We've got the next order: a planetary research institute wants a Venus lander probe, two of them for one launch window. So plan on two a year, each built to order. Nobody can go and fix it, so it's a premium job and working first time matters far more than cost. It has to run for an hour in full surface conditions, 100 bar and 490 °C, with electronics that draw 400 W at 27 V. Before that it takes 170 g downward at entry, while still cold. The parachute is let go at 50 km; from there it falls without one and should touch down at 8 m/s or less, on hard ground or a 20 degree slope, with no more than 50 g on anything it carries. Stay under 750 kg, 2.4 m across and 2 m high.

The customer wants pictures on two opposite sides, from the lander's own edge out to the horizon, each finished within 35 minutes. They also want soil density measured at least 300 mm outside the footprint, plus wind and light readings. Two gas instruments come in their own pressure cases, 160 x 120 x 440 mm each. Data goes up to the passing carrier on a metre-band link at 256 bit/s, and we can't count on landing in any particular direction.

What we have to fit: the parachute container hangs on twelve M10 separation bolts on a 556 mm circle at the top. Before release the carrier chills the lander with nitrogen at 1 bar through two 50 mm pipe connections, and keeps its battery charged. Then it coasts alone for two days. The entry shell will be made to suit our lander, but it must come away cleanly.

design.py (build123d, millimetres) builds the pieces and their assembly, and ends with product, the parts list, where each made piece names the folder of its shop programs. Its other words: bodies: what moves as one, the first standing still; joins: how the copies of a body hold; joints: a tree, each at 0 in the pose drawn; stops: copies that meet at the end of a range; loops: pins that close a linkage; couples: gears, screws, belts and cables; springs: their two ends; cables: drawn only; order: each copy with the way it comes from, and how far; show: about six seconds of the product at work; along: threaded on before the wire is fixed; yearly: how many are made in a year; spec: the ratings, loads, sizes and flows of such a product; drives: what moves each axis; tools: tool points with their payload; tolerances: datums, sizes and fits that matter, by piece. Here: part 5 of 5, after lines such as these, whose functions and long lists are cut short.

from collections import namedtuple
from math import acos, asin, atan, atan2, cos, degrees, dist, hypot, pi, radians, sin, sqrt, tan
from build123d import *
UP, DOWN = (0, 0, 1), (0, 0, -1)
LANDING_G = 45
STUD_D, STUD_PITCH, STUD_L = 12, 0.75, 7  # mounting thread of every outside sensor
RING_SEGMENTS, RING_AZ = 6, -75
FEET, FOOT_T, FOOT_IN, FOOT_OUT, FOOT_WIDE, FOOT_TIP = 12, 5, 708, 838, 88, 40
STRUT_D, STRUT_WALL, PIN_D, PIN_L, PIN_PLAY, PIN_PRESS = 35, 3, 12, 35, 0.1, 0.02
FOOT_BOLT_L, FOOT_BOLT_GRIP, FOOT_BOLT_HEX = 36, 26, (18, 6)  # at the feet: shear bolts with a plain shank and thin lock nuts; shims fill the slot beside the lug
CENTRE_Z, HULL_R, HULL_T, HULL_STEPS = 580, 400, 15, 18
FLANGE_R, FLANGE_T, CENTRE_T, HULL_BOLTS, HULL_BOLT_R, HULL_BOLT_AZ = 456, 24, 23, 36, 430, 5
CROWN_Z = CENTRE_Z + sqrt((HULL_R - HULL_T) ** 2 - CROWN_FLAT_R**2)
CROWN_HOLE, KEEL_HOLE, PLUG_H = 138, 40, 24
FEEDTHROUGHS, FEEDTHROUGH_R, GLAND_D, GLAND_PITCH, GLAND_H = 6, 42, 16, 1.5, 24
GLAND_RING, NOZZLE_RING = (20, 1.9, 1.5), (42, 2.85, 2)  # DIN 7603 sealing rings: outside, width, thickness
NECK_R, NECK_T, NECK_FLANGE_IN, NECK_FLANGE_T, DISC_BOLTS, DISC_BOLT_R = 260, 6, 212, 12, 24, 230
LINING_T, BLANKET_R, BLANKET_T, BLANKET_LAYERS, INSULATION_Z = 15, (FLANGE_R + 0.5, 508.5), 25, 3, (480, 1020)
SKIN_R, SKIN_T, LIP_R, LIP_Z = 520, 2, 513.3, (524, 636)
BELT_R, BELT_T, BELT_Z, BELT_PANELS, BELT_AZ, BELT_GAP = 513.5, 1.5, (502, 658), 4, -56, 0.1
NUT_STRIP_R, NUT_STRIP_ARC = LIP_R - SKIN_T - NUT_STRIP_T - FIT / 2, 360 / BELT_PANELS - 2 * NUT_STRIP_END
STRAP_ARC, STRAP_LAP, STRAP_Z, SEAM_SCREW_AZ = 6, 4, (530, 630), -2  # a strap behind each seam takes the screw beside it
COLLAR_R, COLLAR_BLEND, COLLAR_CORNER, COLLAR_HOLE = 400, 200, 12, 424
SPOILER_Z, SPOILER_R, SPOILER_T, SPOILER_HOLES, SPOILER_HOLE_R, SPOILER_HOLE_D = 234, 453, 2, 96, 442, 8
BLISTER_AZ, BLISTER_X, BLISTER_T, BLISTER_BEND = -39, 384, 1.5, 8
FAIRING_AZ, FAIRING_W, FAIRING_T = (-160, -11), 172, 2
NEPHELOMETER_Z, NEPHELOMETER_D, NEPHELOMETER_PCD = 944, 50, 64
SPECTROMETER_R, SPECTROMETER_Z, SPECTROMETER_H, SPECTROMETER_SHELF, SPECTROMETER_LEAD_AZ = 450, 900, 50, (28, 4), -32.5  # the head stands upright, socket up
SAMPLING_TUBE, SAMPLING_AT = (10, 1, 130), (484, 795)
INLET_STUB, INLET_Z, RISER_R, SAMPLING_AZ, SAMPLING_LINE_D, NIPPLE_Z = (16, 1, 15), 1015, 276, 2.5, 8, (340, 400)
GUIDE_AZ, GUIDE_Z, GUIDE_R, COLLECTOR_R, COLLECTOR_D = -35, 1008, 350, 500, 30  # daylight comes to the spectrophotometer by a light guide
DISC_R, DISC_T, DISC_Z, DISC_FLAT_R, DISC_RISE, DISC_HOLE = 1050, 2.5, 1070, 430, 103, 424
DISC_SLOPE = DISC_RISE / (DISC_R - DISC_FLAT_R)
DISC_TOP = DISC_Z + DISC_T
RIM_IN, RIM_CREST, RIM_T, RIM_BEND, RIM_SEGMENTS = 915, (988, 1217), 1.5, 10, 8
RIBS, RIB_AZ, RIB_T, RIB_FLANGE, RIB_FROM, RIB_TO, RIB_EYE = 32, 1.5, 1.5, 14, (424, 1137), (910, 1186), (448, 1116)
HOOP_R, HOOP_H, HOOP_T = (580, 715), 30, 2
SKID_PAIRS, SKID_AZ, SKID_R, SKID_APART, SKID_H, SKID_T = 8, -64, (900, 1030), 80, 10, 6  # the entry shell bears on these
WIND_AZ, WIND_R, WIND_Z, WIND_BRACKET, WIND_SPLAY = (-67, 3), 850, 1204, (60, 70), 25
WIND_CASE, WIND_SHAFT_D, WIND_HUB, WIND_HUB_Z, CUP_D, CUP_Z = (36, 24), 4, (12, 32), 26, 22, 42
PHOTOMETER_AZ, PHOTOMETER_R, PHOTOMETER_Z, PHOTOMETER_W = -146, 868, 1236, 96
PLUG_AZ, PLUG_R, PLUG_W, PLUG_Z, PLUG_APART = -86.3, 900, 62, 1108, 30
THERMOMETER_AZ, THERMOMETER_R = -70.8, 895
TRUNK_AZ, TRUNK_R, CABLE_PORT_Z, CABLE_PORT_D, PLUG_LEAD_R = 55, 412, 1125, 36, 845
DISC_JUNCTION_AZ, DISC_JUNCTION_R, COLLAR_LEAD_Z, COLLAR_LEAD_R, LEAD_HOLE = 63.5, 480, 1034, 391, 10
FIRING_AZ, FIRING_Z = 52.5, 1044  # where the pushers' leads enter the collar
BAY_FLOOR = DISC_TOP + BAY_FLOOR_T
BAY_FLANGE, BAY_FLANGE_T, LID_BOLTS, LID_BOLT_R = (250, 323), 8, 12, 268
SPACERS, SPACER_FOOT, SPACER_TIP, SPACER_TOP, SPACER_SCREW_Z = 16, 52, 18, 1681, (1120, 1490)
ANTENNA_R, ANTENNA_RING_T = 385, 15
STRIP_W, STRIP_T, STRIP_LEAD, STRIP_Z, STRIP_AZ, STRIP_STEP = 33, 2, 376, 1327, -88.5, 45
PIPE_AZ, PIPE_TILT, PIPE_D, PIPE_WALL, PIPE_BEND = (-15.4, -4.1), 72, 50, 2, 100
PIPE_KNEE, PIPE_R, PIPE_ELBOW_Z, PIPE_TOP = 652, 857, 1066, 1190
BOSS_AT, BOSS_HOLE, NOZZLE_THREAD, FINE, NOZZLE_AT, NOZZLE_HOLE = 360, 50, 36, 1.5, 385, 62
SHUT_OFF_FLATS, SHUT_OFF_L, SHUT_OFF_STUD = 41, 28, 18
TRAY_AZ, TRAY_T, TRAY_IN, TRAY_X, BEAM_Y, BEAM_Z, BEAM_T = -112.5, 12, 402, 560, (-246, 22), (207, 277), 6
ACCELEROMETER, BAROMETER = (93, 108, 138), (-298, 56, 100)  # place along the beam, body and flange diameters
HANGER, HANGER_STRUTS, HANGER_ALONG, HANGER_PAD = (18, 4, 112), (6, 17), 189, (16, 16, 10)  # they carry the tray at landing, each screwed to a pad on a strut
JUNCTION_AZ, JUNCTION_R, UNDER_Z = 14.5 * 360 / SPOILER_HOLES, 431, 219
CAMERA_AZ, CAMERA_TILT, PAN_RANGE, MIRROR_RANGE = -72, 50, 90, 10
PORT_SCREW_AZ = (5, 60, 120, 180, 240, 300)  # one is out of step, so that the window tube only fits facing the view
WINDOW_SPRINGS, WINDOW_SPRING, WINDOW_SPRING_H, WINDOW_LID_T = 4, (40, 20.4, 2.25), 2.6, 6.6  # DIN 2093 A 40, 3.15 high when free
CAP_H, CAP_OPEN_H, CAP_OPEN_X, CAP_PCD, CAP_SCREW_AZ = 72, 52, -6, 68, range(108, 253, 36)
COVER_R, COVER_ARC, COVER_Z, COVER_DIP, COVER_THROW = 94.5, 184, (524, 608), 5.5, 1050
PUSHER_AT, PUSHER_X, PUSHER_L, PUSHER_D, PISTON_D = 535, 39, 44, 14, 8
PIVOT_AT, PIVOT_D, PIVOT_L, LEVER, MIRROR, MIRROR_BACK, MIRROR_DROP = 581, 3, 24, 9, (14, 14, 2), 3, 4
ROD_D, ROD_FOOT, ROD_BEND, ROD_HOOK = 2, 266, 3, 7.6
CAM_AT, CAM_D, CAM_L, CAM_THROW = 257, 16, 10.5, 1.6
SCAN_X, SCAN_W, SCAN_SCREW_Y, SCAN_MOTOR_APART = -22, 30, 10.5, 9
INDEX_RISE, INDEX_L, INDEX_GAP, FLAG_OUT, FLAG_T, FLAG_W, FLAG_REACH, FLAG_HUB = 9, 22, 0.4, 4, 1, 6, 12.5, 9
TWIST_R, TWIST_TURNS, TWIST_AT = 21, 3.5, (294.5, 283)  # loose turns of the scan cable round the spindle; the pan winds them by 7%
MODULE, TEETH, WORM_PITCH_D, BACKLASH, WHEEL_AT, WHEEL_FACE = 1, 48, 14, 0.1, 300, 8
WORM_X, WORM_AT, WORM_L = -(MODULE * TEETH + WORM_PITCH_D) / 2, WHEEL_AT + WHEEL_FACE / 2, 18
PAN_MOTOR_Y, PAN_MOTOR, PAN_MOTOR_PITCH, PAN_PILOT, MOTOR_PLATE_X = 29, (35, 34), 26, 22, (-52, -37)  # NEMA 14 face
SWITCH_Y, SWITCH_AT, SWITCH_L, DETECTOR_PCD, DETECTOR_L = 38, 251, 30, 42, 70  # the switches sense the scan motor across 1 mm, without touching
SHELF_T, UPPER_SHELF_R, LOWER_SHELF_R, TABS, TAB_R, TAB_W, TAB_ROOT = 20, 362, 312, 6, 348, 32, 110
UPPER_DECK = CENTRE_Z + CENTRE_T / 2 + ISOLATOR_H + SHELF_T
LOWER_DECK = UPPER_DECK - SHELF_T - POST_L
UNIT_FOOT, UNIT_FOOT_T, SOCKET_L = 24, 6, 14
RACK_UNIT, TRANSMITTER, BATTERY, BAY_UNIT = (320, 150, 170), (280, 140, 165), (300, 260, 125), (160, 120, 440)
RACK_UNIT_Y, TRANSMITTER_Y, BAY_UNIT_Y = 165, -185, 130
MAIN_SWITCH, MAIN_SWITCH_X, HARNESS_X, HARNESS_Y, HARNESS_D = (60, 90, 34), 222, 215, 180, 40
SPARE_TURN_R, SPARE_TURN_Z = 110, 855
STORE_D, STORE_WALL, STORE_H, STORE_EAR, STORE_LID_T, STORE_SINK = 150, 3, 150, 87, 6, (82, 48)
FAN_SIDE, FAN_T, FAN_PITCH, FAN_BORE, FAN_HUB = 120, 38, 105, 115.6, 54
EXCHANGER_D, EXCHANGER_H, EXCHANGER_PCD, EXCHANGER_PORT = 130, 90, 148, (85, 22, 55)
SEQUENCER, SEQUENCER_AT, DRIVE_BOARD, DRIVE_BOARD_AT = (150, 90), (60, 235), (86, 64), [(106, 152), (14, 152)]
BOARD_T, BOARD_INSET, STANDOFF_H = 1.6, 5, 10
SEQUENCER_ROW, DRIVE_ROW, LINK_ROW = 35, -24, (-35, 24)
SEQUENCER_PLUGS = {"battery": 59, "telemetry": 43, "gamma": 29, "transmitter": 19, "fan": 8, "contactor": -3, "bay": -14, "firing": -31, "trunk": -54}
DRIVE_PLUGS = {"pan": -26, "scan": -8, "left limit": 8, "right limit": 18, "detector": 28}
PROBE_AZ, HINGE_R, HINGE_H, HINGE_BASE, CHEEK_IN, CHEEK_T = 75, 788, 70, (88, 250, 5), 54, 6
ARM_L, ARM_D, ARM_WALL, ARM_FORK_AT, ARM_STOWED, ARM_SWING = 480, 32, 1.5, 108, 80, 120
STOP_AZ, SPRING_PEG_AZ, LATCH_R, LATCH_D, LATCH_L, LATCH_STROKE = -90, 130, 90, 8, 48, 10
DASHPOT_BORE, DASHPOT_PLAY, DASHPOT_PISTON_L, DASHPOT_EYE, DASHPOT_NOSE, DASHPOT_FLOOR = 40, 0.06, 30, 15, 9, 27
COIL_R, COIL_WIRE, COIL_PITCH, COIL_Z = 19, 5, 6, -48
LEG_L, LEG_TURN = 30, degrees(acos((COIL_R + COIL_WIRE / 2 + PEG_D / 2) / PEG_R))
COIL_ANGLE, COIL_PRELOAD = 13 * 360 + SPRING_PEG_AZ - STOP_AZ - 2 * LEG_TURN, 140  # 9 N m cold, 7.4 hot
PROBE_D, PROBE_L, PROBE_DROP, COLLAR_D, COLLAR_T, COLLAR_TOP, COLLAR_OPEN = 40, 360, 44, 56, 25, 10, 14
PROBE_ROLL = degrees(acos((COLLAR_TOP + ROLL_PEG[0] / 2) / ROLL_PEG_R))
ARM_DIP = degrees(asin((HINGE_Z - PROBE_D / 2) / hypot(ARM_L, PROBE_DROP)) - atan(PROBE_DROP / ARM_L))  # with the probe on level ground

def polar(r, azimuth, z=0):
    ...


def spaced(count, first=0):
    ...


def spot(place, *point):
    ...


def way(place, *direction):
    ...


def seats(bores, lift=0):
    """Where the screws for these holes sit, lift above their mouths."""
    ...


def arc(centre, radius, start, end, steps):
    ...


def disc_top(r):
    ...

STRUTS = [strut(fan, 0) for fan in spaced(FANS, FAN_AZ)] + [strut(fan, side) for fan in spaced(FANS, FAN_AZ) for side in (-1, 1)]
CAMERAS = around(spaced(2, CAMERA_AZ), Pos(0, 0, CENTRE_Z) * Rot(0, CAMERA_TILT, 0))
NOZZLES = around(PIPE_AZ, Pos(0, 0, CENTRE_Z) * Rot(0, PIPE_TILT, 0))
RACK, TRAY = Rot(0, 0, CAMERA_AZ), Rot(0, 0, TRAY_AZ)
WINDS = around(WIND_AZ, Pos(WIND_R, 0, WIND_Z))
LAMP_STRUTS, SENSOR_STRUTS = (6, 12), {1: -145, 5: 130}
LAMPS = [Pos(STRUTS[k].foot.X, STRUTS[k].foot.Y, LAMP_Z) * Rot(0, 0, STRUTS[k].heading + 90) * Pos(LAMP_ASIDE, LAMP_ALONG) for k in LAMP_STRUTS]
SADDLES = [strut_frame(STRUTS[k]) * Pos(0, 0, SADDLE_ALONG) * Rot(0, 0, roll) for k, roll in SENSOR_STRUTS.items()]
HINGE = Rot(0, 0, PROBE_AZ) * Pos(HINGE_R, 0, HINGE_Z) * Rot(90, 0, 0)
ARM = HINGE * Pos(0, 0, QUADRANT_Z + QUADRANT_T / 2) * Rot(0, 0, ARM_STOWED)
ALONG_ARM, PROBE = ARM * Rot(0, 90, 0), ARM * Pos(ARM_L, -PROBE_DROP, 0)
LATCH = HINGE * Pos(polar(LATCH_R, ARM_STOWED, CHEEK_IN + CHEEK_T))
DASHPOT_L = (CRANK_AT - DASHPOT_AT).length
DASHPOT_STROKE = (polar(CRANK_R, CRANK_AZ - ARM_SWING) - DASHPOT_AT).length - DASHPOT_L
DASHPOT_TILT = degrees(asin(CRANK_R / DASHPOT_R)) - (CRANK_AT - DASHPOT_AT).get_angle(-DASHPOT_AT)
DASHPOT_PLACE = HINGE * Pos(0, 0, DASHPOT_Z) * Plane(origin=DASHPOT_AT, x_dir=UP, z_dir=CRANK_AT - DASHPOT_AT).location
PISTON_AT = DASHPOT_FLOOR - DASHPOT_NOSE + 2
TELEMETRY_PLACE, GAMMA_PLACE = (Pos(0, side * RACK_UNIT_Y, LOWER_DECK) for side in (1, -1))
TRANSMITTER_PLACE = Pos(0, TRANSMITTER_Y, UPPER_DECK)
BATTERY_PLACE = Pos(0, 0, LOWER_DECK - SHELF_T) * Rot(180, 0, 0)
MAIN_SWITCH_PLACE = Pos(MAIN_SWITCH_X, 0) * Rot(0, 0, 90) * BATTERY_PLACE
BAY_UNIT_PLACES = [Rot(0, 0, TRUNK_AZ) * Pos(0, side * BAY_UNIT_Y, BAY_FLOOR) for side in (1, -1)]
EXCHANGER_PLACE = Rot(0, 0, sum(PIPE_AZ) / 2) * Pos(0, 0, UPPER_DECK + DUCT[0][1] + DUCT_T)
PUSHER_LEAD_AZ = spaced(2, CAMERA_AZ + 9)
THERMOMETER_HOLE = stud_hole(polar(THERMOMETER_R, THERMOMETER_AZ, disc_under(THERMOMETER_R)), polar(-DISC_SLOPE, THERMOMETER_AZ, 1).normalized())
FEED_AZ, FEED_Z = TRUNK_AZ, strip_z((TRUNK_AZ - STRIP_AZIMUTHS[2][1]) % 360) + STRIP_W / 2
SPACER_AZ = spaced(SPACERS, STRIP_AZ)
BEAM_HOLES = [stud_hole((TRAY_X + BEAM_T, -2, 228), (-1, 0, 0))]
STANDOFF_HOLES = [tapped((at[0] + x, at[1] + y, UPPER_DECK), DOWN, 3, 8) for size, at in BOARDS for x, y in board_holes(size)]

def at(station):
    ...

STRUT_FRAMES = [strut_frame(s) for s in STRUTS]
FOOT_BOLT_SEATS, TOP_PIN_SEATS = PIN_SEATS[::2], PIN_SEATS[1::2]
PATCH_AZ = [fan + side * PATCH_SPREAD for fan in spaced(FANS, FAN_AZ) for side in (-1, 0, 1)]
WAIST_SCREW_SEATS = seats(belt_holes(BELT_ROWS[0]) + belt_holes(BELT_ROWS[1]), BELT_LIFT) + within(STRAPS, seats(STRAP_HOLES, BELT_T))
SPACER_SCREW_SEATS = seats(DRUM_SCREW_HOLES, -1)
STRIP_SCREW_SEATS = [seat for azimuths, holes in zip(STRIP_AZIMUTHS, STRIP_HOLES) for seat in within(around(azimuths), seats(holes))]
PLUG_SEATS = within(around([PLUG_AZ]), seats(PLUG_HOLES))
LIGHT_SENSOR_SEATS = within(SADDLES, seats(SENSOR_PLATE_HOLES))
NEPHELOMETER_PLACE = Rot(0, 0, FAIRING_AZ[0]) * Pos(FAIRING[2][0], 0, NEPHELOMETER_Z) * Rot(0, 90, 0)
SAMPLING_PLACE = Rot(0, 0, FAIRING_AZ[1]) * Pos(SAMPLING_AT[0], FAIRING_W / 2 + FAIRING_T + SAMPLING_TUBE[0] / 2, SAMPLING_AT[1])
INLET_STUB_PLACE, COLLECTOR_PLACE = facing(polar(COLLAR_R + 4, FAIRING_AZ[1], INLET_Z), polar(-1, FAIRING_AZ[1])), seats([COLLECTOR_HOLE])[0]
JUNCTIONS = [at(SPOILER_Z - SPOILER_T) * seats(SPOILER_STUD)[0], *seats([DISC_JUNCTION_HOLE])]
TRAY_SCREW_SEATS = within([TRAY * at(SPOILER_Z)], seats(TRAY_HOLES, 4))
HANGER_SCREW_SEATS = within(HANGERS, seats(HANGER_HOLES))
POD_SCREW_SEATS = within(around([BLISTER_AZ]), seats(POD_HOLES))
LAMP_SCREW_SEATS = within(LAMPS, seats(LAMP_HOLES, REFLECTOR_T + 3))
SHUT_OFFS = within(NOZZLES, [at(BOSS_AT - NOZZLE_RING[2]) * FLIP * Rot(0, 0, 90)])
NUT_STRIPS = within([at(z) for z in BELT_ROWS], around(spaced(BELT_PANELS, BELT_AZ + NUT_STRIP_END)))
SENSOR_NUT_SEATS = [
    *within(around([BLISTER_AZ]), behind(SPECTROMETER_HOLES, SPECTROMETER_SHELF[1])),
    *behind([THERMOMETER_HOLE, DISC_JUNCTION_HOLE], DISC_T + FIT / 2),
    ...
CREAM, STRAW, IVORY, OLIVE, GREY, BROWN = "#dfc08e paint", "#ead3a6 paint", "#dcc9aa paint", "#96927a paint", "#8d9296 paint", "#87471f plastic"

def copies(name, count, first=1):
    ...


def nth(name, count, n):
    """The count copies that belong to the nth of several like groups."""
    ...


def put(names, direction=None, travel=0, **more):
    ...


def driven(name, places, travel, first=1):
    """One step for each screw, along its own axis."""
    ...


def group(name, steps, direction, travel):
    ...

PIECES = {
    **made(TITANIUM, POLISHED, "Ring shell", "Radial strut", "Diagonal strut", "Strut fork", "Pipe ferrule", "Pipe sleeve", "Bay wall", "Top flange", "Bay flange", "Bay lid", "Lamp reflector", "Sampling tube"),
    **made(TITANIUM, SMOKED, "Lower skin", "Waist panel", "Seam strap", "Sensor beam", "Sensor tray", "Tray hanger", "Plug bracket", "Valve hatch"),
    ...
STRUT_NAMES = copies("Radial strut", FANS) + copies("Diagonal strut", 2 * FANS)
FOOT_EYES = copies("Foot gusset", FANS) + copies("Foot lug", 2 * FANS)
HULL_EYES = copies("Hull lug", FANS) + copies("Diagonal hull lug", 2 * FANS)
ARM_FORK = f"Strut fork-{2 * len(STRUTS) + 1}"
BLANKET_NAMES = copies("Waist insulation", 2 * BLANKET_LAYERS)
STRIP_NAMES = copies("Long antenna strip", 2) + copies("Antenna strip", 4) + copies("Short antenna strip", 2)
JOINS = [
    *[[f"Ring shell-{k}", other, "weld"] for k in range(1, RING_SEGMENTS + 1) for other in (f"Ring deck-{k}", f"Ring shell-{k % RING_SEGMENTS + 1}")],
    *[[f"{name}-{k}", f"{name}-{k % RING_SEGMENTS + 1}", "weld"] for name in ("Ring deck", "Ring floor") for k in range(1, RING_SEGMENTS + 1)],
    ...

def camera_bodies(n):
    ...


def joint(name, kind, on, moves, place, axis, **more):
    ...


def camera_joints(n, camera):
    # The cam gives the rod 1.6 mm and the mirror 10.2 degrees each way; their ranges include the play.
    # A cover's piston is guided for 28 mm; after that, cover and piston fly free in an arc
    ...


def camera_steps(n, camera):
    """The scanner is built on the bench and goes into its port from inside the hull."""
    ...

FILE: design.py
def window_steps(n, camera):
    """The window is built and pressure-tested on the bench, and bolted to its port from inside the hull."""
    gaskets, y, z = nth("Window gasket", 2, n), way(camera, 0, 1, 0), way(camera, *UP)
    stacked = [gaskets[0], f"Quartz window-{n}", gaskets[1], f"Window lid-{n}", *nth("Window spring", WINDOW_SPRINGS, n), f"Window cap-{n}"]
    window = [
        put(f"Window tube-{n}"),
        *[put(name, z, 85) for name in stacked + [nth("Window screw", len(CAP_SCREW_AZ), n)]],
        *[put(half, y * side, 45) for half, side in zip(nth("Tube insulation", 2, n), (1, -1))],
    ]
    return [
        put(f"Port gasket-{n}", z, 230),
        *group(f"window {n}", window, z, 230),
        put(nth("Port screw", len(PORT_SCREW_AZ), n), -z, 55),
        put(f"Camera cap-{n}", z, 35),
        put(f"Cap screw-{n}", z, 15),
    ]


def cover_steps(n, camera):
    x = way(camera, 1, 0, 0)
    cover = group(f"camera cover {n}", [put(f"Camera cover-{n}"), put(f"Cover rib-{n}", -x, 110)], x, 110)
    return [put([f"Cover pusher-{n}", f"Pusher piston-{n}"], x, 110), *cover, put(f"Cover screw-{n}", x, 15)]


def pipe_steps(n):
    """The union nut goes onto the ferrule before the pipe is welded on, and stays free to turn."""
    out = way(NOZZLES[n - 1], *UP)
    pipe = [put(f"Pipe ferrule-{n}"), put(f"Union nut-{n}", out, 45), put(f"Cooling pipe-{n}", out, 10), put(f"Pipe sleeve-{n}", UP, 90)]
    seated = [put(f"Coolant sealing ring-{2 * n}", out, 130), put(f"Coolant nozzle-{n}", out, 170), put(f"Union sealing ring-{n}", out, 10)]
    return seated + group(f"cooling pipe {n}", pipe, out, 20)


def store_steps(n):
    can = [put(f"Heat store base-{n}"), put(f"Heat store can-{n}", UP, 10), put(f"Salt charge-{n}", UP, STORE_H + 10)]
    return group(f"heat store {n}", can + [put(f"Heat store lid-{n}", UP, 10), put(f"Fill plug-{n}", UP, 10)], UP, 20)


def panel_steps(n, azimuth):
    """Its strap slides in under the end of the panel before."""
    steps = [put(f"Seam strap-{n}"), put(f"Strap nut-{n}", polar(-1, azimuth + SEAM_SCREW_AZ), 5), put(f"Waist panel-{n}", polar(1, azimuth), 10)]
    return group(f"waist panel {n}", steps, polar(1, azimuth + 90), 60)


def strut_steps(k):
    frame, (foot, top) = STRUT_FRAMES[k], nth("Strut fork", 2, k + 1)
    steps = [put(STRUT_NAMES[k]), put(foot, way(frame, *DOWN), 20), put(top, way(frame, *UP), 20)]
    if k in LAMP_STRUTS:
        n = LAMP_STRUTS.index(k)
        steps += group(f"lamp bracket {n + 1}", [put(f"Lamp bracket-{n + 1}"), put(nth("Lamp nut", 3, n + 1), DOWN, 5)], way(LAMPS[n], 1, 0, 0), 10)
    if k in HANGER_STRUTS:
        steps.append(put(f"Hanger pad-{HANGER_STRUTS.index(k) + 1}", way(frame, -1, 0, 0), 10))
    if k in SENSOR_STRUTS:
        n = list(SENSOR_STRUTS).index(k)
        steps += [put(name, way(SADDLES[n], 1, 0, 0), 25) for name in (nth("Strut saddle", 2, n + 1), f"Sensor plate-{n + 1}")]
    s = STRUTS[k]
    through_waist = [way(TOP_PIN_SEATS[k], 0, 0, PIN_L + 1), way(frame, 0, -28, 0), polar(16 if s.side else 33, s.heading), Vector(0, 0, 56), polar(120, s.heading)]
    pinned = [put(f"Strut pin-{k + 1}", path=[list(move) for move in through_waist]), put(f"Split pin-{k + 1}", way(frame, 0, -1, 0), 150)]
    return group(f"strut {k + 1}", steps, way(frame, *DOWN), 190) + pinned


RACK_STEPS = [
    put("Lower shelf-1"),
    put(nth("Harness bush", 2, 1), UP, 25),
    put(copies("Shelf post", TABS), UP, 10),
    put(nth("Post screw", TABS, 1), DOWN, 45),
    put(["Battery-1", "Main contactor-1"], DOWN, 10),
    put(copies("Unit screw", 8), DOWN, 20),
    put(["Telemetry unit-1", "Gamma spectrometer-1"], UP, 20),
    *store_steps(1), *store_steps(2), *store_steps(3),
    put(copies("Unit screw", 14, 9), UP, 20),
    put("Upper shelf-1", UP, 10),
    put(nth("Harness bush", 2, 2), UP, 25),
    put(nth("Post screw", TABS, 2), UP, 45),
    put(["Fan frame-1", "Fan rotor-1"], UP, 10),
    put(copies("Fan screw", 4), UP, 50),
    *group("fan duct", [put("Fan duct-1"), put(copies("Duct nut", 3), DOWN, 5), put("Duct grommet-1", way(RACK, 0, 1, 0), 10)], UP, 60),
    put("Heat exchanger-1", UP, 10),
    put(copies("Duct screw", 7), UP, 15),
    put(copies("Board standoff", len(STANDOFF_HOLES)), UP, 10),
    put(["Sequencer board-1", *copies("Camera drive board", 2)], UP, 10),
    put(copies("Board screw", len(STANDOFF_HOLES)), UP, 10),
    put("Control cover-1", UP, 40),
    put(copies("Control screw", 4), UP, 15),
    put("Transmitter-1", UP, 20),
    *store_steps(4),
    put(copies("Unit screw", 6, 23), UP, 20),
]
NUT_STRIP_STEPS = [put(f"Nut strip-{n}", way(place, *polar(-1, NUT_STRIP_ARC / 2)), 20) for n, place in enumerate(NUT_STRIPS, 1)]
UPPER_SKIN_STEPS = [
    put("Upper skin-1"),
    *NUT_STRIP_STEPS[BELT_PANELS:],
    *group("fairing", [put("Nephelometer fairing-1"), put(copies("Fairing nut", 2), polar(-1, FAIRING_AZ[0]), 5)], polar(1, FAIRING_AZ[0]), 120),
    put("Inlet stub-1", polar(1, FAIRING_AZ[1]), 30),
    put("Inlet fairing-1", polar(1, FAIRING_AZ[1]), 120),
    *[put(nth("Fairing cheek", 2, n), polar(1, a), 120) for n, a in enumerate(FAIRING_AZ, 1)],
    put("Sampling tube-1", polar(1, FAIRING_AZ[1] + 90), 10),
    put("Pod web-1", polar(1, BLISTER_AZ), 40),
    put("Spectrometer shelf-1", polar(1, BLISTER_AZ), 60),
    put("Spectrophotometer-1", UP, 10),
    *driven("Sensor lock nut", SENSOR_NUT_SEATS[:1], 6),
]
UPPER_HULL_STEPS = [
    put("Upper dome-1"),
    put("Upper flange-1", DOWN, 10),
    put("Feedthrough plate-1", UP, 25),
    *[put(f"Camera port-{n}", way(frame, *UP), 40) for n, frame in enumerate(CAMERAS, 1)],
    *[put(f"Coolant boss-{n}", way(frame, *UP), 45) for n, frame in enumerate(NOZZLES, 1)],
    put("Neck-1", UP, 110),
    put("Neck flange-1", UP, 10),
    put(copies("Disc dowel", 2), UP, 20),
    put(copies("Gland sealing ring", FEEDTHROUGHS), UP, 10),
    put(copies("Feedthrough", FEEDTHROUGHS), UP, 35),
    put("Upper lining-1", DOWN, 380),
    *[put(name, way(frame, *DOWN), 25) for n, frame in enumerate(NOZZLES, 1) for name in (f"Coolant sealing ring-{2 * n - 1}", f"Shut-off valve-{n}")],
    put("Upper insulation-1", UP, 450),
    put("Neck packing-1", in_place="wound"),
    put("Crown insulation-1", UP, 160),
    put("Disc carrier-1", UP, 10),
    *group("upper skin", UPPER_SKIN_STEPS, UP, 450),
    *window_steps(1, CAMERAS[0]), *window_steps(2, CAMERAS[1]),
    *camera_steps(1, CAMERAS[0]), *camera_steps(2, CAMERAS[1]),
]
LOWER_SKIN_STEPS = [
    put("Lower skin-1"),
    *NUT_STRIP_STEPS[:BELT_PANELS],
    put("Hatch ring-1", UP, 10),
    *[put(f"Strut patch-{n}", polar(1, a), 10) for n, a in enumerate(PATCH_AZ, 1)],
    *group("spoiler", [put("Spoiler ring-1"), put("Sensor tray-1", UP, 10), put(copies("Tray hanger", 2), UP, 10), put("Sensor beam-1", polar(1, TRAY_AZ), 80)], DOWN, 230),
]
RING_STEPS = [
    *[step for n in range(1, RING_SEGMENTS + 1) for step in group(f"deck {n}", [put(f"Ring deck-{n}"), put(nth("Deck nut", 4, n), DOWN, 30)], UP, 40)],
    *[put(name, DOWN, 20) for name in copies("Ring floor", RING_SEGMENTS) + copies("Ring shell", RING_SEGMENTS)],
    put(copies("Foot plate", FEET) + ["Hinge base-1"], UP, 10),
    put("Dashpot bracket-1", UP, 10),
    put(FOOT_EYES + copies("Hinge cheek", 2), UP, 10),
    put(copies("Foot screw", 2 * FEET), UP, 15),
]
DISC_STEPS = [
    put("Aerobrake disc-1"),
    put(copies("Inner hoop", 2) + copies("Outer hoop", 2) + ["Antenna drum-1"], UP, 10),
    put(copies("Disc rib", RIBS), UP, 40),
    *[put(name, UP, 70) for name in copies("Disc rim", RIM_SEGMENTS)],
    put(copies("Wind bracket", 2) + copies("Photometer leg", 2), UP, 80),
    put("Photometer table-1", UP, 10),
    put(copies("Disc skid", 2 * SKID_PAIRS) + copies("Camera hood", 2) + ["Plug bracket-1"], DOWN, 10),
]
HINGE_PIN_WAY = way(HINGE, *UP)
ARM_STEPS = [
    put("Arm quadrant-1"),
    put("Arm hub-1", -HINGE_PIN_WAY, 20),
    *[put(name, way(ARM, 1, 0, 0), 40) for name in (ARM_FORK, "Probe arm-1", "Arm plug-1", "Roll peg-1")],
    put("Spring peg-1", HINGE_PIN_WAY, 35),
    put("Arm bush-1", -HINGE_PIN_WAY, 20),
    put("Arm bush-2", HINGE_PIN_WAY, 20),
    put("Arm spring-1", -HINGE_PIN_WAY, 95),
]


def wind_steps(n):
    cups = [put(name, way(WINDS[n - 1], polar(1, a)), 10) for name, a in zip(nth("Wind cup", 3, n), spaced(3, 90))]
    return [
        put([f"Wind pickup-{n}", f"Wind spindle-{n}"], UP, 10),
        *group(f"wind rotor {n}", [put(f"Wind hub-{n}"), *cups], UP, 45),
        put(f"Wind set screw-{n}", way(WINDS[n - 1], 0, -1, 0), 8),
    ]


# On the spoiler ring and under the wind brackets and sensor plates, the lock nuts come in from the side.
NUT_WAYS = {4: polar(470, 65), 5: way(WINDS[0], -70, 0, 0), 6: way(WINDS[1], -70, 0, 0), 10: way(SADDLES[0], 0, -60, 0), 11: way(SADDLES[1], 0, -60, 0)}
ORDER = [
    put("Lower dome-1"),
    put("Valve boss-1", DOWN, 25),
    put("Lower flange-1", UP, 10),
    *[put(HULL_EYES[k], polar(1, STRUTS[k].heading, -1).normalized(), 40) for k in reversed(range(len(STRUTS)))],
    put(f"Gland sealing ring-{FEEDTHROUGHS + 1}", DOWN, 10),
    put("Fill valve-1", DOWN, 35),
    put("Lower lining-1", UP, 380),
    put(copies("Hull dowel", 2) + ["Hull gasket-1"], UP, 30),
    put("Centre ring-1", UP, 50),
    put(copies("Shelf isolator", TABS), UP, 10),
    *group("equipment rack", RACK_STEPS, UP, 340),
    put(copies("Shelf bolt", TABS), UP, 55),
    put("Hull gasket-2", UP, 220),
    *group("upper hull", UPPER_HULL_STEPS, UP, 220),
    put(copies("Hull bolt", HULL_BOLTS), DOWN, 75),
    put("Lower insulation-1", DOWN, 350),
    *group("lower skin", LOWER_SKIN_STEPS, DOWN, 480),
    *[step for k in range(len(STRUTS)) for step in strut_steps(k)],
    *group("landing ring", RING_STEPS, DOWN, 220),
    # Hull and ring stand in a levelling jig, and the foot lugs are drilled through the forks, so all 18 struts fit.
    *[put([f"Foot nut-{n}", *nth("Foot shim", 2, n)], way(frame, 0, -1, 0), 30) for n, frame in enumerate(STRUT_FRAMES, 1)],
    *driven("Foot bolt", FOOT_BOLT_SEATS, FOOT_BOLT_L + 1),
    *driven("Hanger screw", HANGER_SCREW_SEATS, 15),
    put("Waist packing-1", in_place="wound"),
    *[put(name, polar(1, a), 530) for name, a in zip(BLANKET_NAMES, BLANKET_LAYERS * spaced(2, 90))],
    *[step for n, a in enumerate(spaced(BELT_PANELS, BELT_AZ), 1) for step in panel_steps(n, a)],
    *driven("Waist screw", WAIST_SCREW_SEATS, 10),
    *pipe_steps(1), *pipe_steps(2),
    *group("brake disc", DISC_STEPS, UP, 280),
    put(copies("Pipe flange", 2), UP, 15),
    put(copies("Antenna spacer", SPACERS // 2) + copies("Odd antenna spacer", SPACERS // 2), UP, 480),
    *driven("Spacer screw", SPACER_SCREW_SEATS, 20),
    *group("bay", [put("Bay wall-1"), put("Drum cap-1", UP, 200), put("Bay flange-1", UP, 10), put("Bay floor-1", DOWN, 10)], UP, 490),
    put(copies("Disc bolt", DISC_BOLTS), UP, 35),
    put(["Mass spectrometer-1", "Cloud analyser-1"], UP, 680),
    put(copies("Bay screw", 8), UP, 15),
    *[put(f"Antenna ring-{n}", polar(1, a + 90), 400) for n, a in enumerate(spaced(2, SPACER_AZ[4] + 180 / SPACERS), 1)],
    put(copies("Antenna screw", SPACERS), UP, 30),
    put(STRIP_NAMES, UP, 430),
    *driven("Strip screw", STRIP_SCREW_SEATS, 15),
    put("Top flange-1", UP, 10),
    put("Bay lid-1", UP, 45),
    put(copies("Lid screw", LID_BOLTS), UP, 20),
    *wind_steps(1), *wind_steps(2),
    put("Sky photometer-1", UP, 10),
    *driven("Junction box", JUNCTIONS, 10),
    *driven("Light collector", [COLLECTOR_PLACE], 10),
    *driven("Separation plug", PLUG_SEATS, 10),
    *driven("Thermometer", seats([THERMOMETER_HOLE]), 10),
    *driven("Ground photometer", LIGHT_SENSOR_SEATS, 10),
    *[
        put(f"Sensor lock nut-{k}", path=[list(way(seat, 0, 0, 5)), list(NUT_WAYS.get(k, way(seat, 0, 0, 5)))])
        for k, seat in enumerate(SENSOR_NUT_SEATS[1:], 2)
    ],
    # The light guide is fed down through the disc and plugged into the spectrophotometer while the pod is off.
    put("Spectrometer pod-1", polar(1, BLISTER_AZ), 110),
    *driven("Pod screw", POD_SCREW_SEATS, 15),
    put("Nephelometer-1", polar(1, FAIRING_AZ[0]), 80),
    put(copies("Nephelometer screw", 2), polar(1, FAIRING_AZ[0]), 20),
    put(["Accelerometer-1", "Barometer-1"], DOWN, 80),
    *driven("Tray screw", TRAY_SCREW_SEATS, 20),
    *driven("Lamp reflector", LAMPS, 10),
    put(copies("Floodlamp", 2), UP, 100),
    *driven("Lamp screw", LAMP_SCREW_SEATS, 100),
    *group("probe arm", ARM_STEPS, UP, 160),
    put(["Hinge pin-1", "Stop pin-1"], -HINGE_PIN_WAY, 125),
    {"group": "dashpot", "steps": [put("Dashpot cylinder-1"), put("Dashpot piston-1", way(DASHPOT_PLACE, *UP), 130)]},
    put("@dashpot", path=[list(-HINGE_PIN_WAY * 125), list(polar(330, PROBE_AZ))]),
    put(copies("Dashpot screw", 2), -HINGE_PIN_WAY, 30),
    *[put(name, way(ARM, 1, 0, 0), 50) for name in ("Probe collar-1", "Swivel screw-1")],
    put("Density probe-1", HINGE_PIN_WAY, 210),
    put("Probe set screw-1", way(ARM, 1, 0, 0), 10),
    # The finished hull is leak-checked, purged and filled before its hatch is shut.
    *group("valve hatch", [put("Valve hatch-1"), put("Hatch insulation-1", UP, 10)], DOWN, 35),
    put(copies("Hatch screw", 3), DOWN, 15),
    put(["Pin puller-1", "Latch pin-1"], HINGE_PIN_WAY, 25),
    *cover_steps(1, CAMERAS[0]), *cover_steps(2, CAMERAS[1]),
    put("Arming plug-1", polar(1, TRAY_AZ), 10),
]


WIRE, SHEATH, DARK = "white plastic", "stainless steel", "#2e2a26 metal"


def cable(d, finish, *route, tied=(), bend=5):
    """A cable laid along the route with its corners eased; tied names the bodies that carry its last corners, or None where it hangs free."""
    route = [Vector(p) for p in route]
    bodies = ["lander"] * (len(route) - len(tied)) + list(tied)
    through = [[bodies[0], route[0], (route[1] - route[0]).normalized()]]
    for k, (a, b, c) in enumerate(zip(route, route[1:], route[2:]), 1):
        ease = min(bend * d, (b - a).length * (0.9 if k == 1 else 0.48), (c - b).length * (0.9 if k == len(route) - 2 else 0.48))
        before, after = (b - a).normalized(), (c - b).normalized()
        through += [[bodies[k], b - before * ease, before], [bodies[k], b + after * ease, after]]
    return {"d": d, "finish": finish, "through": [*[point for point in through if point[0]], [bodies[-1], route[-1], (route[-1] - route[-2]).normalized()]]}


def spots(place, *points):
    return [spot(place, *p) for p in points]


def round_about(r, z, start, end, step=12):
    steps = max(round(abs(end - start) / step), 1)
    return [polar(r, start + (end - start) * k / steps, z) for k in range(steps + 1)]


def azimuth_of(point, near=JUNCTION_AZ):
    return near + (degrees(atan2(point.Y, point.X)) - near + 180) % 360 - 180


def from_board(board_at, x, y, height):
    return spots(RACK * Pos(*board_at), (x, y, UPPER_DECK + STANDOFF_H + BOARD_T), (x, y, height))


def from_sequencer(plug, height):
    return from_board(SEQUENCER_AT, SEQUENCER_PLUGS[plug], SEQUENCER_ROW, height)


def to_socket(place, size, aside=0, rise=0, out=41):
    face = size[0] / 2 + SOCKET_L
    return spots(RACK * place, (face + out, aside, size[2] / 2 + rise), (face, aside, size[2] / 2 + rise))


def to_contactor(aside, start):
    return spots(RACK * MAIN_SWITCH_PLACE, (start, aside, MAIN_SWITCH[2] / 2), (MAIN_SWITCH[0] / 2 + SOCKET_L, aside, MAIN_SWITCH[2] / 2))


def to_crown(d, finish, k, lane, *route, aside=0):
    """From the rack to a feedthrough, by a spare turn under the crown."""
    azimuth, z = spaced(FEEDTHROUGHS, TRUNK_AZ)[k], SPARE_TURN_Z + 9 * lane
    turn = round_about(SPARE_TURN_R, z, azimuth_of(route[-1], azimuth - 360), azimuth, 40)
    return cable(d, finish, *route, *turn, *[polar(FEEDTHROUGH_R + aside, azimuth, height) for height in (z, CROWN_Z + GLAND_RING[2] - 4)])


def over_crown(k, height, aside=0):
    return [polar(FEEDTHROUGH_R + aside, spaced(FEEDTHROUGHS, TRUNK_AZ)[k], z) for z in (CROWN_Z + PLUG_H + GLAND_RING[2] + GLAND_H, height)]

def camera_cables(n, camera):
    routes = {
        "pan": [(-110, 58, 250), (-90, 58, WORM_AT), (WORM_X - PAN_MOTOR[0] / 2, 58, WORM_AT)],
        "left limit": [(-90, -SWITCH_Y, 200), (0, -SWITCH_Y, 200), (0, -SWITCH_Y, SWITCH_AT - SWITCH_L)],
        "right limit": [(-105, SWITCH_Y, 200), (0, SWITCH_Y, 200), (0, SWITCH_Y, SWITCH_AT - SWITCH_L)],
        "detector": [(-90, 0, 205), (-16, 0, 205)],
    }
    board_at = DRIVE_BOARD_AT[n - 1]
    count, (high, low), head, motor_x = round(8 * TWIST_TURNS), TWIST_AT, f"periscope {n}", SCAN_X - 26.5
    turns = [polar(TWIST_R / cos(pi / 8), 45 * k - 67.5, high + (low - high) * k / (count - 1)) for k in range(count)]
    scan = [(-115, -TWIST_R, 250), (-85, -TWIST_R, high), *turns, (motor_x, TWIST_R, low), (motor_x, 0, low), (motor_x, 0, CAM_AT + 5)]
    index = [(SCAN_X + FLAG_OUT - INDEX_GAP - INDEX_L, 0, CAM_AT + INDEX_RISE)]
    index += [(motor_x, y, CAM_AT + z) for y, z in ((0, INDEX_RISE), (-18, INDEX_RISE), (-18, -4), (-6, -4))]
    return [
        *[cable(3, WIRE, *from_board(board_at, DRIVE_PLUGS[plug], DRIVE_ROW, 840), *spots(camera, *route)) for plug, route in routes.items()],
        cable(3, WIRE, *from_board(board_at, DRIVE_PLUGS["scan"], DRIVE_ROW, 840), *spots(camera, *scan), tied=3 * [None] + (count // 2 + 2) * [head]),
        cable(2, WIRE, *spots(camera, *index), tied=3 * [head]),
        cable(3, WIRE, *from_board((board_at[0], SEQUENCER_AT[1]), 0, LINK_ROW[0], 665), *from_board(board_at, 0, LINK_ROW[1], 665)[::-1]),
        cable(3, SHEATH, *to_pusher(n), *spots(camera, (18, 36, 517), (35, 12, 520), (58, 12, 524), (72, PUSHER_D / 2, PUSHER_AT))),
    ]


def down_the_collar(k, azimuth, z):
    return [*over_crown(k, COLLAR_LEAD_Z, 5), *[polar(r, azimuth, COLLAR_LEAD_Z) for r in (150, COLLAR_LEAD_R)], polar(COLLAR_LEAD_R, azimuth, z)]


def down_the_back(azimuth, y, top):
    """Along the back of the body, from that height on the collar to below the spoiler ring."""
    line = [(TRUNK_R, top), (TRUNK_R, 960), *arc((0, CENTRE_Z), SKIN_R + 14, 38, -28, 6), (SPOILER_R + 40, 270), (SPOILER_R + 40, UNDER_Z)]
    return spots(Rot(0, 0, azimuth), *[(r, y, z) for r, z in line])


def trunk(k, y, *route):
    """Out of the bay, down through the disc and the back of the body, then along the route or into the lower junction."""
    port, junction = spots(Rot(0, 0, TRUNK_AZ), (120, y, CABLE_PORT_Z - 5), (JUNCTION_R + 20, y - 8, UNDER_Z))
    return cable(7, SHEATH, *over_crown(k, port.Z, 4), port, *down_the_back(TRUNK_AZ, y, port.Z), *(route or [junction]))


def to_arming_plug(lane, start):
    """A firing line's way round the underside of the spoiler ring, below the other cables and past their junction."""
    side, r = 1 if start > TRAY_AZ else -1, SPOILER_R - 14 + 6 * lane
    pin = spot(TRAY * seats(BEAM_HOLES)[0], polar(3.5, 90 * lane, -STUD_L))
    return [*round_about(r, UNDER_Z - 2, start, TRAY_AZ + 3 * side), pin - polar(70, TRAY_AZ, 8), pin]


def to_pusher(n):
    """From the arming connector up the back of the body, into the collar and round inside it to a camera."""
    y, azimuth = 6 - 4 * n, PUSHER_LEAD_AZ[n - 1]
    outside = down_the_back(FIRING_AZ, y, FIRING_Z) + to_arming_plug(n, FIRING_AZ - 5)
    inside = round_about(COLLAR_LEAD_R, FIRING_Z, FIRING_AZ + (6 if azimuth > FIRING_AZ else -6), azimuth)
    return [*outside[::-1], spot(Rot(0, 0, FIRING_AZ), COLLAR_R - 16, y, FIRING_Z), *inside, polar(COLLAR_LEAD_R, azimuth, 935)]


def gas_line(d, azimuth, place, *start):
    """In under the disc carrier, up through the bay's floor and into an instrument's inlet."""
    face = BAY_UNIT[0] / 2 + SOCKET_L
    riser = [polar(RISER_R, azimuth, z) for z in (INLET_Z, BAY_FLOOR + 60)]
    return cable(d, SHEATH, *start, *riser, *spots(place, (face + 100, -40, NIPPLE_Z[0] - 120), (face + 100, 0, NIPPLE_Z[0]), (face, 0, NIPPLE_Z[0])), bend=3)


def under_spoiler(lane, *route, **more):
    """From the lower junction round the underside of the spoiler ring, then out along the route."""
    end = azimuth_of(route[0])
    side, r, z = 1 if end > JUNCTION_AZ else -1, JUNCTION_R - 8 + 4 * lane, SPOILER_Z - 8
    return cable(3, SHEATH, *round_about(r, z, JUNCTION_AZ + 2.6 * side, end - 4 * side), polar(SPOILER_R + 18, end, z - 5), *route, **more)


def over_disc(lane, azimuth, r, *route, finish=CREAM):
    """From the upper junction round the drum under the spacers, then out over the hoops to radius r."""
    side, lane_r = 1 if azimuth > DISC_JUNCTION_AZ else -1, ANTENNA_R - 20 + 3.5 * lane
    start = spot(JUNCTIONS[1], 0, 0, 6 + 3 * lane) - polar(20, DISC_JUNCTION_AZ, 20 * DISC_SLOPE)
    first, *ring = round_about(lane_r, DISC_TOP + 2, DISC_JUNCTION_AZ + 2 * side, azimuth)
    under = [polar(COLLAR_R, DISC_JUNCTION_AZ + side, first.Z), first, *ring, polar(COLLAR_R + 10, azimuth, first.Z)]
    return cable(3, finish, start, *under, polar(440, azimuth, DISC_TOP + 20), *[polar(x, azimuth, disc_top(x) + HOOP_H + 3) for x in (540, r)], *route)


# 27 V bus: silver-zinc battery, 15 A in all, through the main contactor and its 25 A fuse to the sequencer board, which fuses each branch:
#   transmitter 3.3 A, telemetry unit 0.9 A, gamma spectrometer 0.4 A, bay instruments 1.1 A, two camera drive boards 0.6 A each;
#   by its MOSFETs: fan 0.3 A, two floodlamps 3.7 A each (power trunk), two cover pushers and the pin puller (firing trunk).
#   Each bridgewire (1.05 ohm, all-fire 35 mJ) gets 10 A and 100 mJ from a capacitor of its own, which charges in 15 s after arming.
# 12 V, 1 A, made on each camera drive board: scan motor (DRV8871), index sensor and both limit switches.
# 5 V, 1 A, made on every board: controllers and the scan motors' encoders. Encoder and index lines share the scan motor's cable.
# Each pan stepper takes 0.8 A a phase from a DRV8825 on its camera drive board; the worm holds it, so there is no brake.
# Outside sensors report to the telemetry unit by mineral-insulated cable, through two junctions and three of the crown feedthroughs.
# Standby, 27 V, 0.2 mA, fused on the battery's side of the contactor: the coast clock on the sequencer board, and the contactor's set coil (0.5 A for 0.1 s).
# Through the separation plugs, whose lines pass through the telemetry unit, the carrier charges the battery, loads the clock and opens the contactor.
#   The clock starts as the plugs part and closes the contactor 20 minutes before entry; 48 h of coast take 0.01 Ah.
# Leads and hoses between the hull's halves are long enough to be joined with the upper half hanging 150 mm above the lower.
# Each cable has all its cores, out and return. Clips and lacing are left out
# The six firing cores have a keyed plug, a feedthrough and a trunk of their own, with no live core beside them, and all pass through the arming connector.
#   Its shorting plug opens them and shorts each bridgewire to the frame; only the flight plug joins them through.
# There is no stop button. A charge needs three things to fire: the flight plug; the high-side switch,
#   which the telemetry unit closes once the barometer reads 50 bar; and the sequencer's own low-side switch.
CABLES = [
    cable(8, "red plastic", *from_sequencer("battery", 700), spot(RACK, MAIN_SWITCH_X + 3, HARNESS_Y + 8, 700), *to_contactor(3, HARNESS_Y + 8)),
    cable(4, WIRE, *from_sequencer("contactor", 742), spot(RACK, MAIN_SWITCH_X - 8, HARNESS_Y + 12, 742), spot(RACK, MAIN_SWITCH_X - 8, HARNESS_Y + 12, LOWER_DECK - SHELF_T - 25), spot(RACK * MAIN_SWITCH_PLACE, MAIN_SWITCH[0] / 2 + SOCKET_L, -5, 25)),
    cable(8, "red plastic", *spots(RACK * BATTERY_PLACE, (BATTERY[0] / 2 + SOCKET_L, 0, BATTERY[2] / 2), (HARNESS_X, 0, BATTERY[2] / 2), (HARNESS_X, 0, MAIN_SWITCH[2]))),
    cable(4, WIRE, to_socket(TELEMETRY_PLACE, RACK_UNIT, 5, -9)[1], spot(RACK * TELEMETRY_PLACE, MAIN_SWITCH_X - 8, 5, RACK_UNIT[2] / 2 - 9), *to_contactor(-8, RACK_UNIT_Y + 5)),
    cable(5, WIRE, *from_sequencer("telemetry", 712), spot(RACK, HARNESS_X, 174, 712), *to_socket(TELEMETRY_PLACE, RACK_UNIT, 9)),
    cable(4, WIRE, *from_sequencer("gamma", 722), *spots(RACK, (200, 150, 722), (HARNESS_X, 110, 645), (HARNESS_X, -174, 645)), *to_socket(GAMMA_PLACE, RACK_UNIT, -9)),
    cable(5, WIRE, *from_sequencer("transmitter", 732), *spots(RACK, (180, 150, 732), (195, 105, 650), (195, -130, 650)), *to_socket(TRANSMITTER_PLACE, TRANSMITTER, rise=-6)),
    cable(3, WIRE, *from_sequencer("fan", 695), *spots(RACK, (0, 110, 695), (0, 110, UPPER_DECK + 22), (0, FAN_SIDE / 2, UPPER_DECK + 22))),
    to_crown(7, WIRE, 0, 2, *from_sequencer("trunk", 770)),
    to_crown(6, WIRE, 1, 1, *from_sequencer("firing", 770)),
    to_crown(3, WIRE, 4, 0, *to_socket(TELEMETRY_PLACE, RACK_UNIT, -4, -9, 52)[::-1], *spots(RACK, (227, 176, 585), (227, 176, 770))),
    to_crown(4, WIRE, 2, 3, *from_sequencer("bay", 770), aside=-3),
    to_crown(7, WIRE, 5, 4, *to_socket(TELEMETRY_PLACE, RACK_UNIT, 1)[::-1], spot(RACK, HARNESS_X, 166, 770)),
    # Data: gas instruments and nephelometer to telemetry, gamma spectrometer to telemetry, telemetry to the transmitter's modulator
    to_crown(4, WIRE, 2, 5, *to_socket(TELEMETRY_PLACE, RACK_UNIT, -1, 9, 24)[::-1], *spots(RACK, (204, 184, 585), (204, 184, 770)), aside=3),
    cable(4, WIRE, *to_socket(GAMMA_PLACE, RACK_UNIT, 8)[::-1], *spots(RACK, (HARNESS_X, -105, 595), (HARNESS_X, 105, 595)), *to_socket(TELEMETRY_PLACE, RACK_UNIT, -8)),
    cable(4, WIRE, *to_socket(TELEMETRY_PLACE, RACK_UNIT, 7, 8, 33)[::-1], *spots(RACK, (207, 172, 660), (205, -130, 660)), *to_socket(TRANSMITTER_PLACE, TRANSMITTER, 8, out=51)),
    to_crown(5, "black plastic", 3, 6, *to_socket(TRANSMITTER_PLACE, TRANSMITTER, rise=6)[::-1], spot(RACK, 195, -150, 805)),
    cable(5, SHEATH, *over_crown(3, FEED_Z), polar(ANTENNA_R, FEED_AZ, FEED_Z)),
    cable(2, CREAM, *round_about(ANTENNA_R + STRIP_T, SPACER_TOP + ANTENNA_RING_T + 1, FEED_AZ, FEED_AZ + 356)),  # joins the tops of the eight strips
    *camera_cables(1, CAMERAS[0]),
    *camera_cables(2, CAMERAS[1]),
    *[
        cable(4, SHEATH, *over_crown(2, 1200, 2.5 * side - 2.5), spot(place, 135, -side * 100, 160), *spots(place, (135, 0, BAY_UNIT[2] / 2), (BAY_UNIT[0] / 2 + SOCKET_L, 0, BAY_UNIT[2] / 2)))
        for place, side in zip(BAY_UNIT_PLACES, (1, -1))
    ],
    cable(3, SHEATH, *down_the_collar(2, FAIRING_AZ[0], NEPHELOMETER_Z), spot(NEPHELOMETER_PLACE, 0, 0, -70)),
    cable(
        3, SHEATH, *down_the_collar(4, SPECTROMETER_LEAD_AZ, GUIDE_Z), polar(COLLAR_R + 14, SPECTROMETER_LEAD_AZ, GUIDE_Z), polar(436, GUIDE_AZ + 4, SPECTROMETER_Z - 24),
        *[polar(SPECTROMETER_R, GUIDE_AZ, SPECTROMETER_Z - z) for z in (24, STUD_L)],
    ),
    trunk(0, 8),
    trunk(5, 0),
    trunk(1, -8, *to_arming_plug(0, TRUNK_AZ - 6)),
    cable(5, SHEATH, *over_crown(5, CABLE_PORT_Z + 7, -4), *[polar(r, TRUNK_AZ, CABLE_PORT_Z + 7) for r in (120, 385)], polar(425, DISC_JUNCTION_AZ, CABLE_PORT_Z + 7), *spots(JUNCTIONS[1], (0, 0, 55), (0, 0, 26))),
    *[over_disc(lane, a, WIND_R, polar(WIND_R, a, WIND_Z - STUD_L)) for lane, a in zip((3, 4), WIND_AZ)],
    over_disc(0, PHOTOMETER_AZ + 360, PHOTOMETER_R, polar(PHOTOMETER_R, PHOTOMETER_AZ, PHOTOMETER_Z - STUD_L), finish=DARK),
    over_disc(2, THERMOMETER_AZ, THERMOMETER_R - 6, THERMOMETER_HOLE.at + THERMOMETER_HOLE.along * STUD_L),
    *[
        over_disc(lane, a, PLUG_LEAD_R, polar(PLUG_LEAD_R, a, PLUG_Z), spot(seat, 0, 0, -STUD_L))
        for lane, (a, seat) in enumerate(zip((PLUG_AZ - 0.15, PLUG_AZ + 0.15), PLUG_SEATS))
    ],
    under_spoiler(1, spot(TRAY, TRAY_X - ACCELEROMETER[1] / 2, ACCELEROMETER[0], 220)),
    under_spoiler(0, spot(TRAY, TRAY_X - BAROMETER[1] / 2, BAROMETER[0], 220)),
    *[under_spoiler(2, polar(480, azimuth_of(lamp.position) - 10, 310), *spots(lamp, (0, 0, -60), (0, 0, -13))) for lamp in LAMPS],
    *[under_spoiler(lane, *spots(saddle, (24, 70 * side, 0), (24, 0, 0))) for lane, side, saddle in zip((3, 1), (-1, -1), SADDLES)],
    cable(3, SHEATH, *to_arming_plug(-1, PROBE_AZ - 368)[::-1], *spots(LATCH, (-130, -85, 30), (-20, -70, LATCH_L + 20), (0, 0, LATCH_L + 20), (0, 0, LATCH_L))),
    under_spoiler(
        3, *spots(HINGE, (-60, 0, -120), (0, 0, -120)), *spots(ARM, (0, 0, -120), (130, 0, -120), (210, 0, -19), (ARM_L - 160, 0, -19), (ARM_L - 110, 0, -80)),
        *spots(PROBE, (-60, 0, -30), (-PROBE_D / 2, 0, -30)), tied=5 * ["probe arm"] + 2 * ["probe"],
    ),
    # Gas lines from the sampling tube to the mass spectrometer and from the inlet stub to the cloud analyser
    gas_line(SAMPLING_LINE_D, SAMPLING_AZ, BAY_UNIT_PLACES[0], *spots(SAMPLING_PLACE * at(SAMPLING_TUBE[2]), (0, 0, -10), (0, 0, 25)), polar(COLLAR_R + 35, SAMPLING_AZ, INLET_Z)),
    gas_line(INLET_STUB[0], FAIRING_AZ[1], BAY_UNIT_PLACES[1], spot(INLET_STUB_PLACE, 0, 0, INLET_STUB[2])),
    # Light guide, a sheathed bundle of quartz fibres, from the collector on the disc down into the spectrophotometer's socket in bends of R 48
    cable(
        4, SHEATH, spot(COLLECTOR_PLACE, 0, 0, 33) - polar(COLLECTOR_D / 2, GUIDE_AZ, COLLECTOR_D / 2 * DISC_SLOPE),
        *[polar(r, GUIDE_AZ, z) for r, z in ((GUIDE_R, DISC_TOP + 50), (GUIDE_R, GUIDE_Z), (SPECTROMETER_R, GUIDE_Z), (SPECTROMETER_R, SPECTROMETER_Z + SPECTROMETER_H))], bend=12,
    ),
    # Coolant hoses from the shut-off valves to the heat exchanger
    *[
        cable(16, SHEATH, *spots(valve, (0, SHUT_OFF_FLATS / 2, SHUT_OFF_L / 2), (0, 90, SHUT_OFF_L / 2), (0, 175, 100)), *spots(EXCHANGER_PLACE, (130, y, EXCHANGER_PORT[2]), (EXCHANGER_PORT[0], y, EXCHANGER_PORT[2])))
        for valve, y in zip(SHUT_OFFS, (-EXCHANGER_PORT[1], EXCHANGER_PORT[1]))
    ],
]

SPRING_FRAME = HINGE * at(COIL_Z) * Rot(0, 0, STOP_AZ + LEG_TURN)
product = {
    "name": "Venus lander probe",
    "yearly": 2,
    "pieces": PIECES,
    "bodies": {
        "lander": [],
        **camera_bodies(1),
        **camera_bodies(2),
        "probe arm": ["Arm hub-1", *copies("Arm bush", 2), "Dashpot screw-2", "Arm quadrant-1", "Spring peg-1", ARM_FORK, "Probe arm-1", "Arm plug-1", "Roll peg-1", "Swivel screw-1"],
        "probe": ["Probe collar-1", "Probe set screw-1", "Density probe-1"],
        "latch pin": ["Latch pin-1"],
        "dashpot": ["Dashpot cylinder-1"],
        "dashpot piston": ["Dashpot piston-1"],
        **{f"wind rotor {n}": [f"Wind spindle-{n}", f"Wind hub-{n}", f"Wind set screw-{n}", *nth("Wind cup", 3, n)] for n in (1, 2)},
        "fan rotor": ["Fan rotor-1"],
    },
    "joins": JOINS,
    "joints": [
        *camera_joints(1, CAMERAS[0]),
        *camera_joints(2, CAMERAS[1]),
        joint("probe latch", "slide", "lander", "latch pin", LATCH, UP, range=[0, LATCH_STROKE]),
        joint("probe swing", "hinge", "lander", "probe arm", HINGE, DOWN, range=[0, ARM_SWING], after={"probe latch": LATCH_STROKE}, holds_by=["Latch pin-1", "Arm quadrant-1"]),
        joint("probe roll", "hinge", "probe arm", "probe", ALONG_ARM * at(ARM_L), UP, range=[-PROBE_ROLL, PROBE_ROLL], holds_by="load"),
        joint("dashpot tilt", "hinge", "lander", "dashpot", DASHPOT_PLACE, (1, 0, 0), range=[0, DASHPOT_TILT]),
        joint("dashpot stroke", "slide", "dashpot", "dashpot piston", DASHPOT_PLACE * at(PISTON_AT + DASHPOT_PISTON_L / 2), UP, range=[0, DASHPOT_STROKE]),
        *[joint(f"wind {n}", "hinge", "lander", f"wind rotor {n}", place * at(WIND_CASE[1]), UP) for n, place in enumerate(WINDS, 1)],
        joint("fan", "hinge", "lander", "fan rotor", at(UPPER_DECK + FAN_T / 2), UP),
    ],
    "stops": [
        *[{"joint": "probe swing", "at": angle, "between": ["Arm quadrant-1", "Stop pin-1"]} for angle in (0, ARM_SWING)],
        *[{"joint": "probe roll", "at": angle, "between": ["Probe collar-1", "Roll peg-1"]} for angle in (-PROBE_ROLL, PROBE_ROLL)],
        {"joint": "probe latch", "at": LATCH_STROKE, "between": ["Latch pin-1", "Pin puller-1"]},
    ],
    "couples": [{"follows": f"pan worm {n}", "drive": f"pan {n}", "ratio": TEETH, "between": [f"Worm-{n}", f"Worm wheel-{n}"]} for n in (1, 2)],
    # A line is read on the rising stroke only, timed from the index, so the 0.08 mm of play in cam and hook always lies one way.
    "loops": [
        {"between": [f"{slotted} {n}", f"{pin} {n}"], "type": "slot", "at": spot(camera, -LEVER, y, station), "axis": way(camera, *axis), "along": way(camera, *along)}
        for n, camera in enumerate(CAMERAS, 1)
        for slotted, pin, y, station, axis, along in (("rod", "cam", CAM_THROW, CAM_AT, (1, 0, 0), (0, 1, 0)), ("mirror", "rod", ROD_HOOK - 1.5, PIVOT_AT, (0, 1, 0), (1, 0, 0)))
    ] + [{"between": ["dashpot piston", "probe arm"], "at": spot(DASHPOT_PLACE, 0, 0, DASHPOT_L), "axis": HINGE_PIN_WAY}],
    "springs": [
        {
            "copy": "Arm spring-1",
            "from": ["lander", spot(SPRING_FRAME, COIL_R, -LEG_L, 0)],
            "to": ["probe arm", spot(SPRING_FRAME * Rot(0, 0, COIL_ANGLE), COIL_R, LEG_L, COIL_PITCH * COIL_ANGLE / 360)],
        },
    ],
    # Pan: 0.06 N m of the stepper through 48:1 at 35%. One turn of the cam is one line of 3.5 s.
    # Pushers and pin puller work once, on powder gas at about 300 bar.
    "drives": [
        *[{"joint": f"pan {n}", "by": [f"Pan motor-{n}", f"Pan motor shaft-{n}"], "rated": 1, "peak": 1.5, "speed": 30} for n in (1, 2)],
        *[{"joint": f"line scan {n}", "by": [f"Scan motor-{n}", f"Scan motor shaft-{n}"], "rated": 0.03, "peak": 0.12, "speed": 103} for n in (1, 2)],
        *[{"joint": f"cover throw {n}", "by": [f"Cover pusher-{n}", f"Pusher piston-{n}"], "rated": 1500, "peak": 1500, "speed": 2000} for n in (1, 2)],
        {"joint": "probe latch", "by": ["Pin puller-1", "Latch pin-1"], "rated": 900, "peak": 900, "speed": 1000},
        {"joint": "fan", "by": ["Fan frame-1", "Fan rotor-1"], "rated": 0.015, "peak": 0.03, "speed": 16800},
    ],
    "tools": [{"on": "Density probe-1", "at": PROBE.position, "payload_kg": 0}],  # the arm carries its 2 kg probe and nothing else
    "cables": CABLES,
    "order": ORDER,
    # The worm is set to its backlash and screwed tight; then the dowel holes are reamed through both pieces, as are the periscope's.
    # The dashpot's play sets the arm's speed: both sizes are held close, and the piston is lapped to its cylinder.
    "tolerances": {
        "together": [["Gear plate", "Motor plate"], ["Gear plate", "Bearing housing"], ["Pan spindle", "Periscope tube"]],
        "Dashpot cylinder": {"features": [{"at": [DASHPOT_BORE / 2, 0, DASHPOT_FLOOR + DASHPOT_PISTON_L], "size": "JS5", "ra": 0.4}]},
        "Dashpot piston": {"features": [{"at": [(DASHPOT_BORE - DASHPOT_PLAY) / 2, 0, DASHPOT_PISTON_L / 2], "size": "js6", "ra": 0.8}]},
    },
    "show": [
        {"move": {"cover throw 1": COVER_THROW, "cover throw 2": COVER_THROW, "probe latch": LATCH_STROKE, "wind 1": 180, "wind 2": 180, "fan": 360}, "seconds": 1},
        {"move": {"probe swing": ARM_STOWED + ARM_DIP, "pan 1": -PAN_RANGE, "pan 2": -PAN_RANGE, "wind 1": 450, "wind 2": 450, "fan": 900}, "seconds": 1.5},
        {"light": True, "seconds": 0.5},
        {"move": {"pan 1": PAN_RANGE, "pan 2": PAN_RANGE, "line scan 1": 720, "line scan 2": 720, "wind 1": 1080, "wind 2": 1080, "fan": 2160}, "seconds": 3.5, "steady": True},
    ],
    # Before the lander is let go, the carrier blows cold gas down one pipe, through the heat exchanger and up the other.
    # On the way down the rising pressure shuts both valves. The temperatures are those outside; the rack stays under 60 C.
    # The loads are the weights of probe, accelerometer and lower shelf at the peak of the landing.
    "spec": {
        "size": [2 * DISC_R, 2 * DISC_R, 1800], "grams": 660000, "volts": 27, "watts": 400, "run_hours": 1.1, "celsius": [-10, 490],
        "loads": [{"on": name, "newtons": round(9.81 * LANDING_G * kg, -1), "way": DOWN} for name, kg in (("Density probe-1", 2), ("Accelerometer-1", 3.8), ("Lower shelf-1", 90))],
        "flows": [{"of": "nitrogen", "bar": 1, "in": polar(PIPE_R, a, PIPE_TOP), "out": spot(nozzle, 0, 0, NOZZLE_AT + 20), "bore": 20} for a, nozzle in zip(PIPE_AZ, NOZZLES)],
    },
}
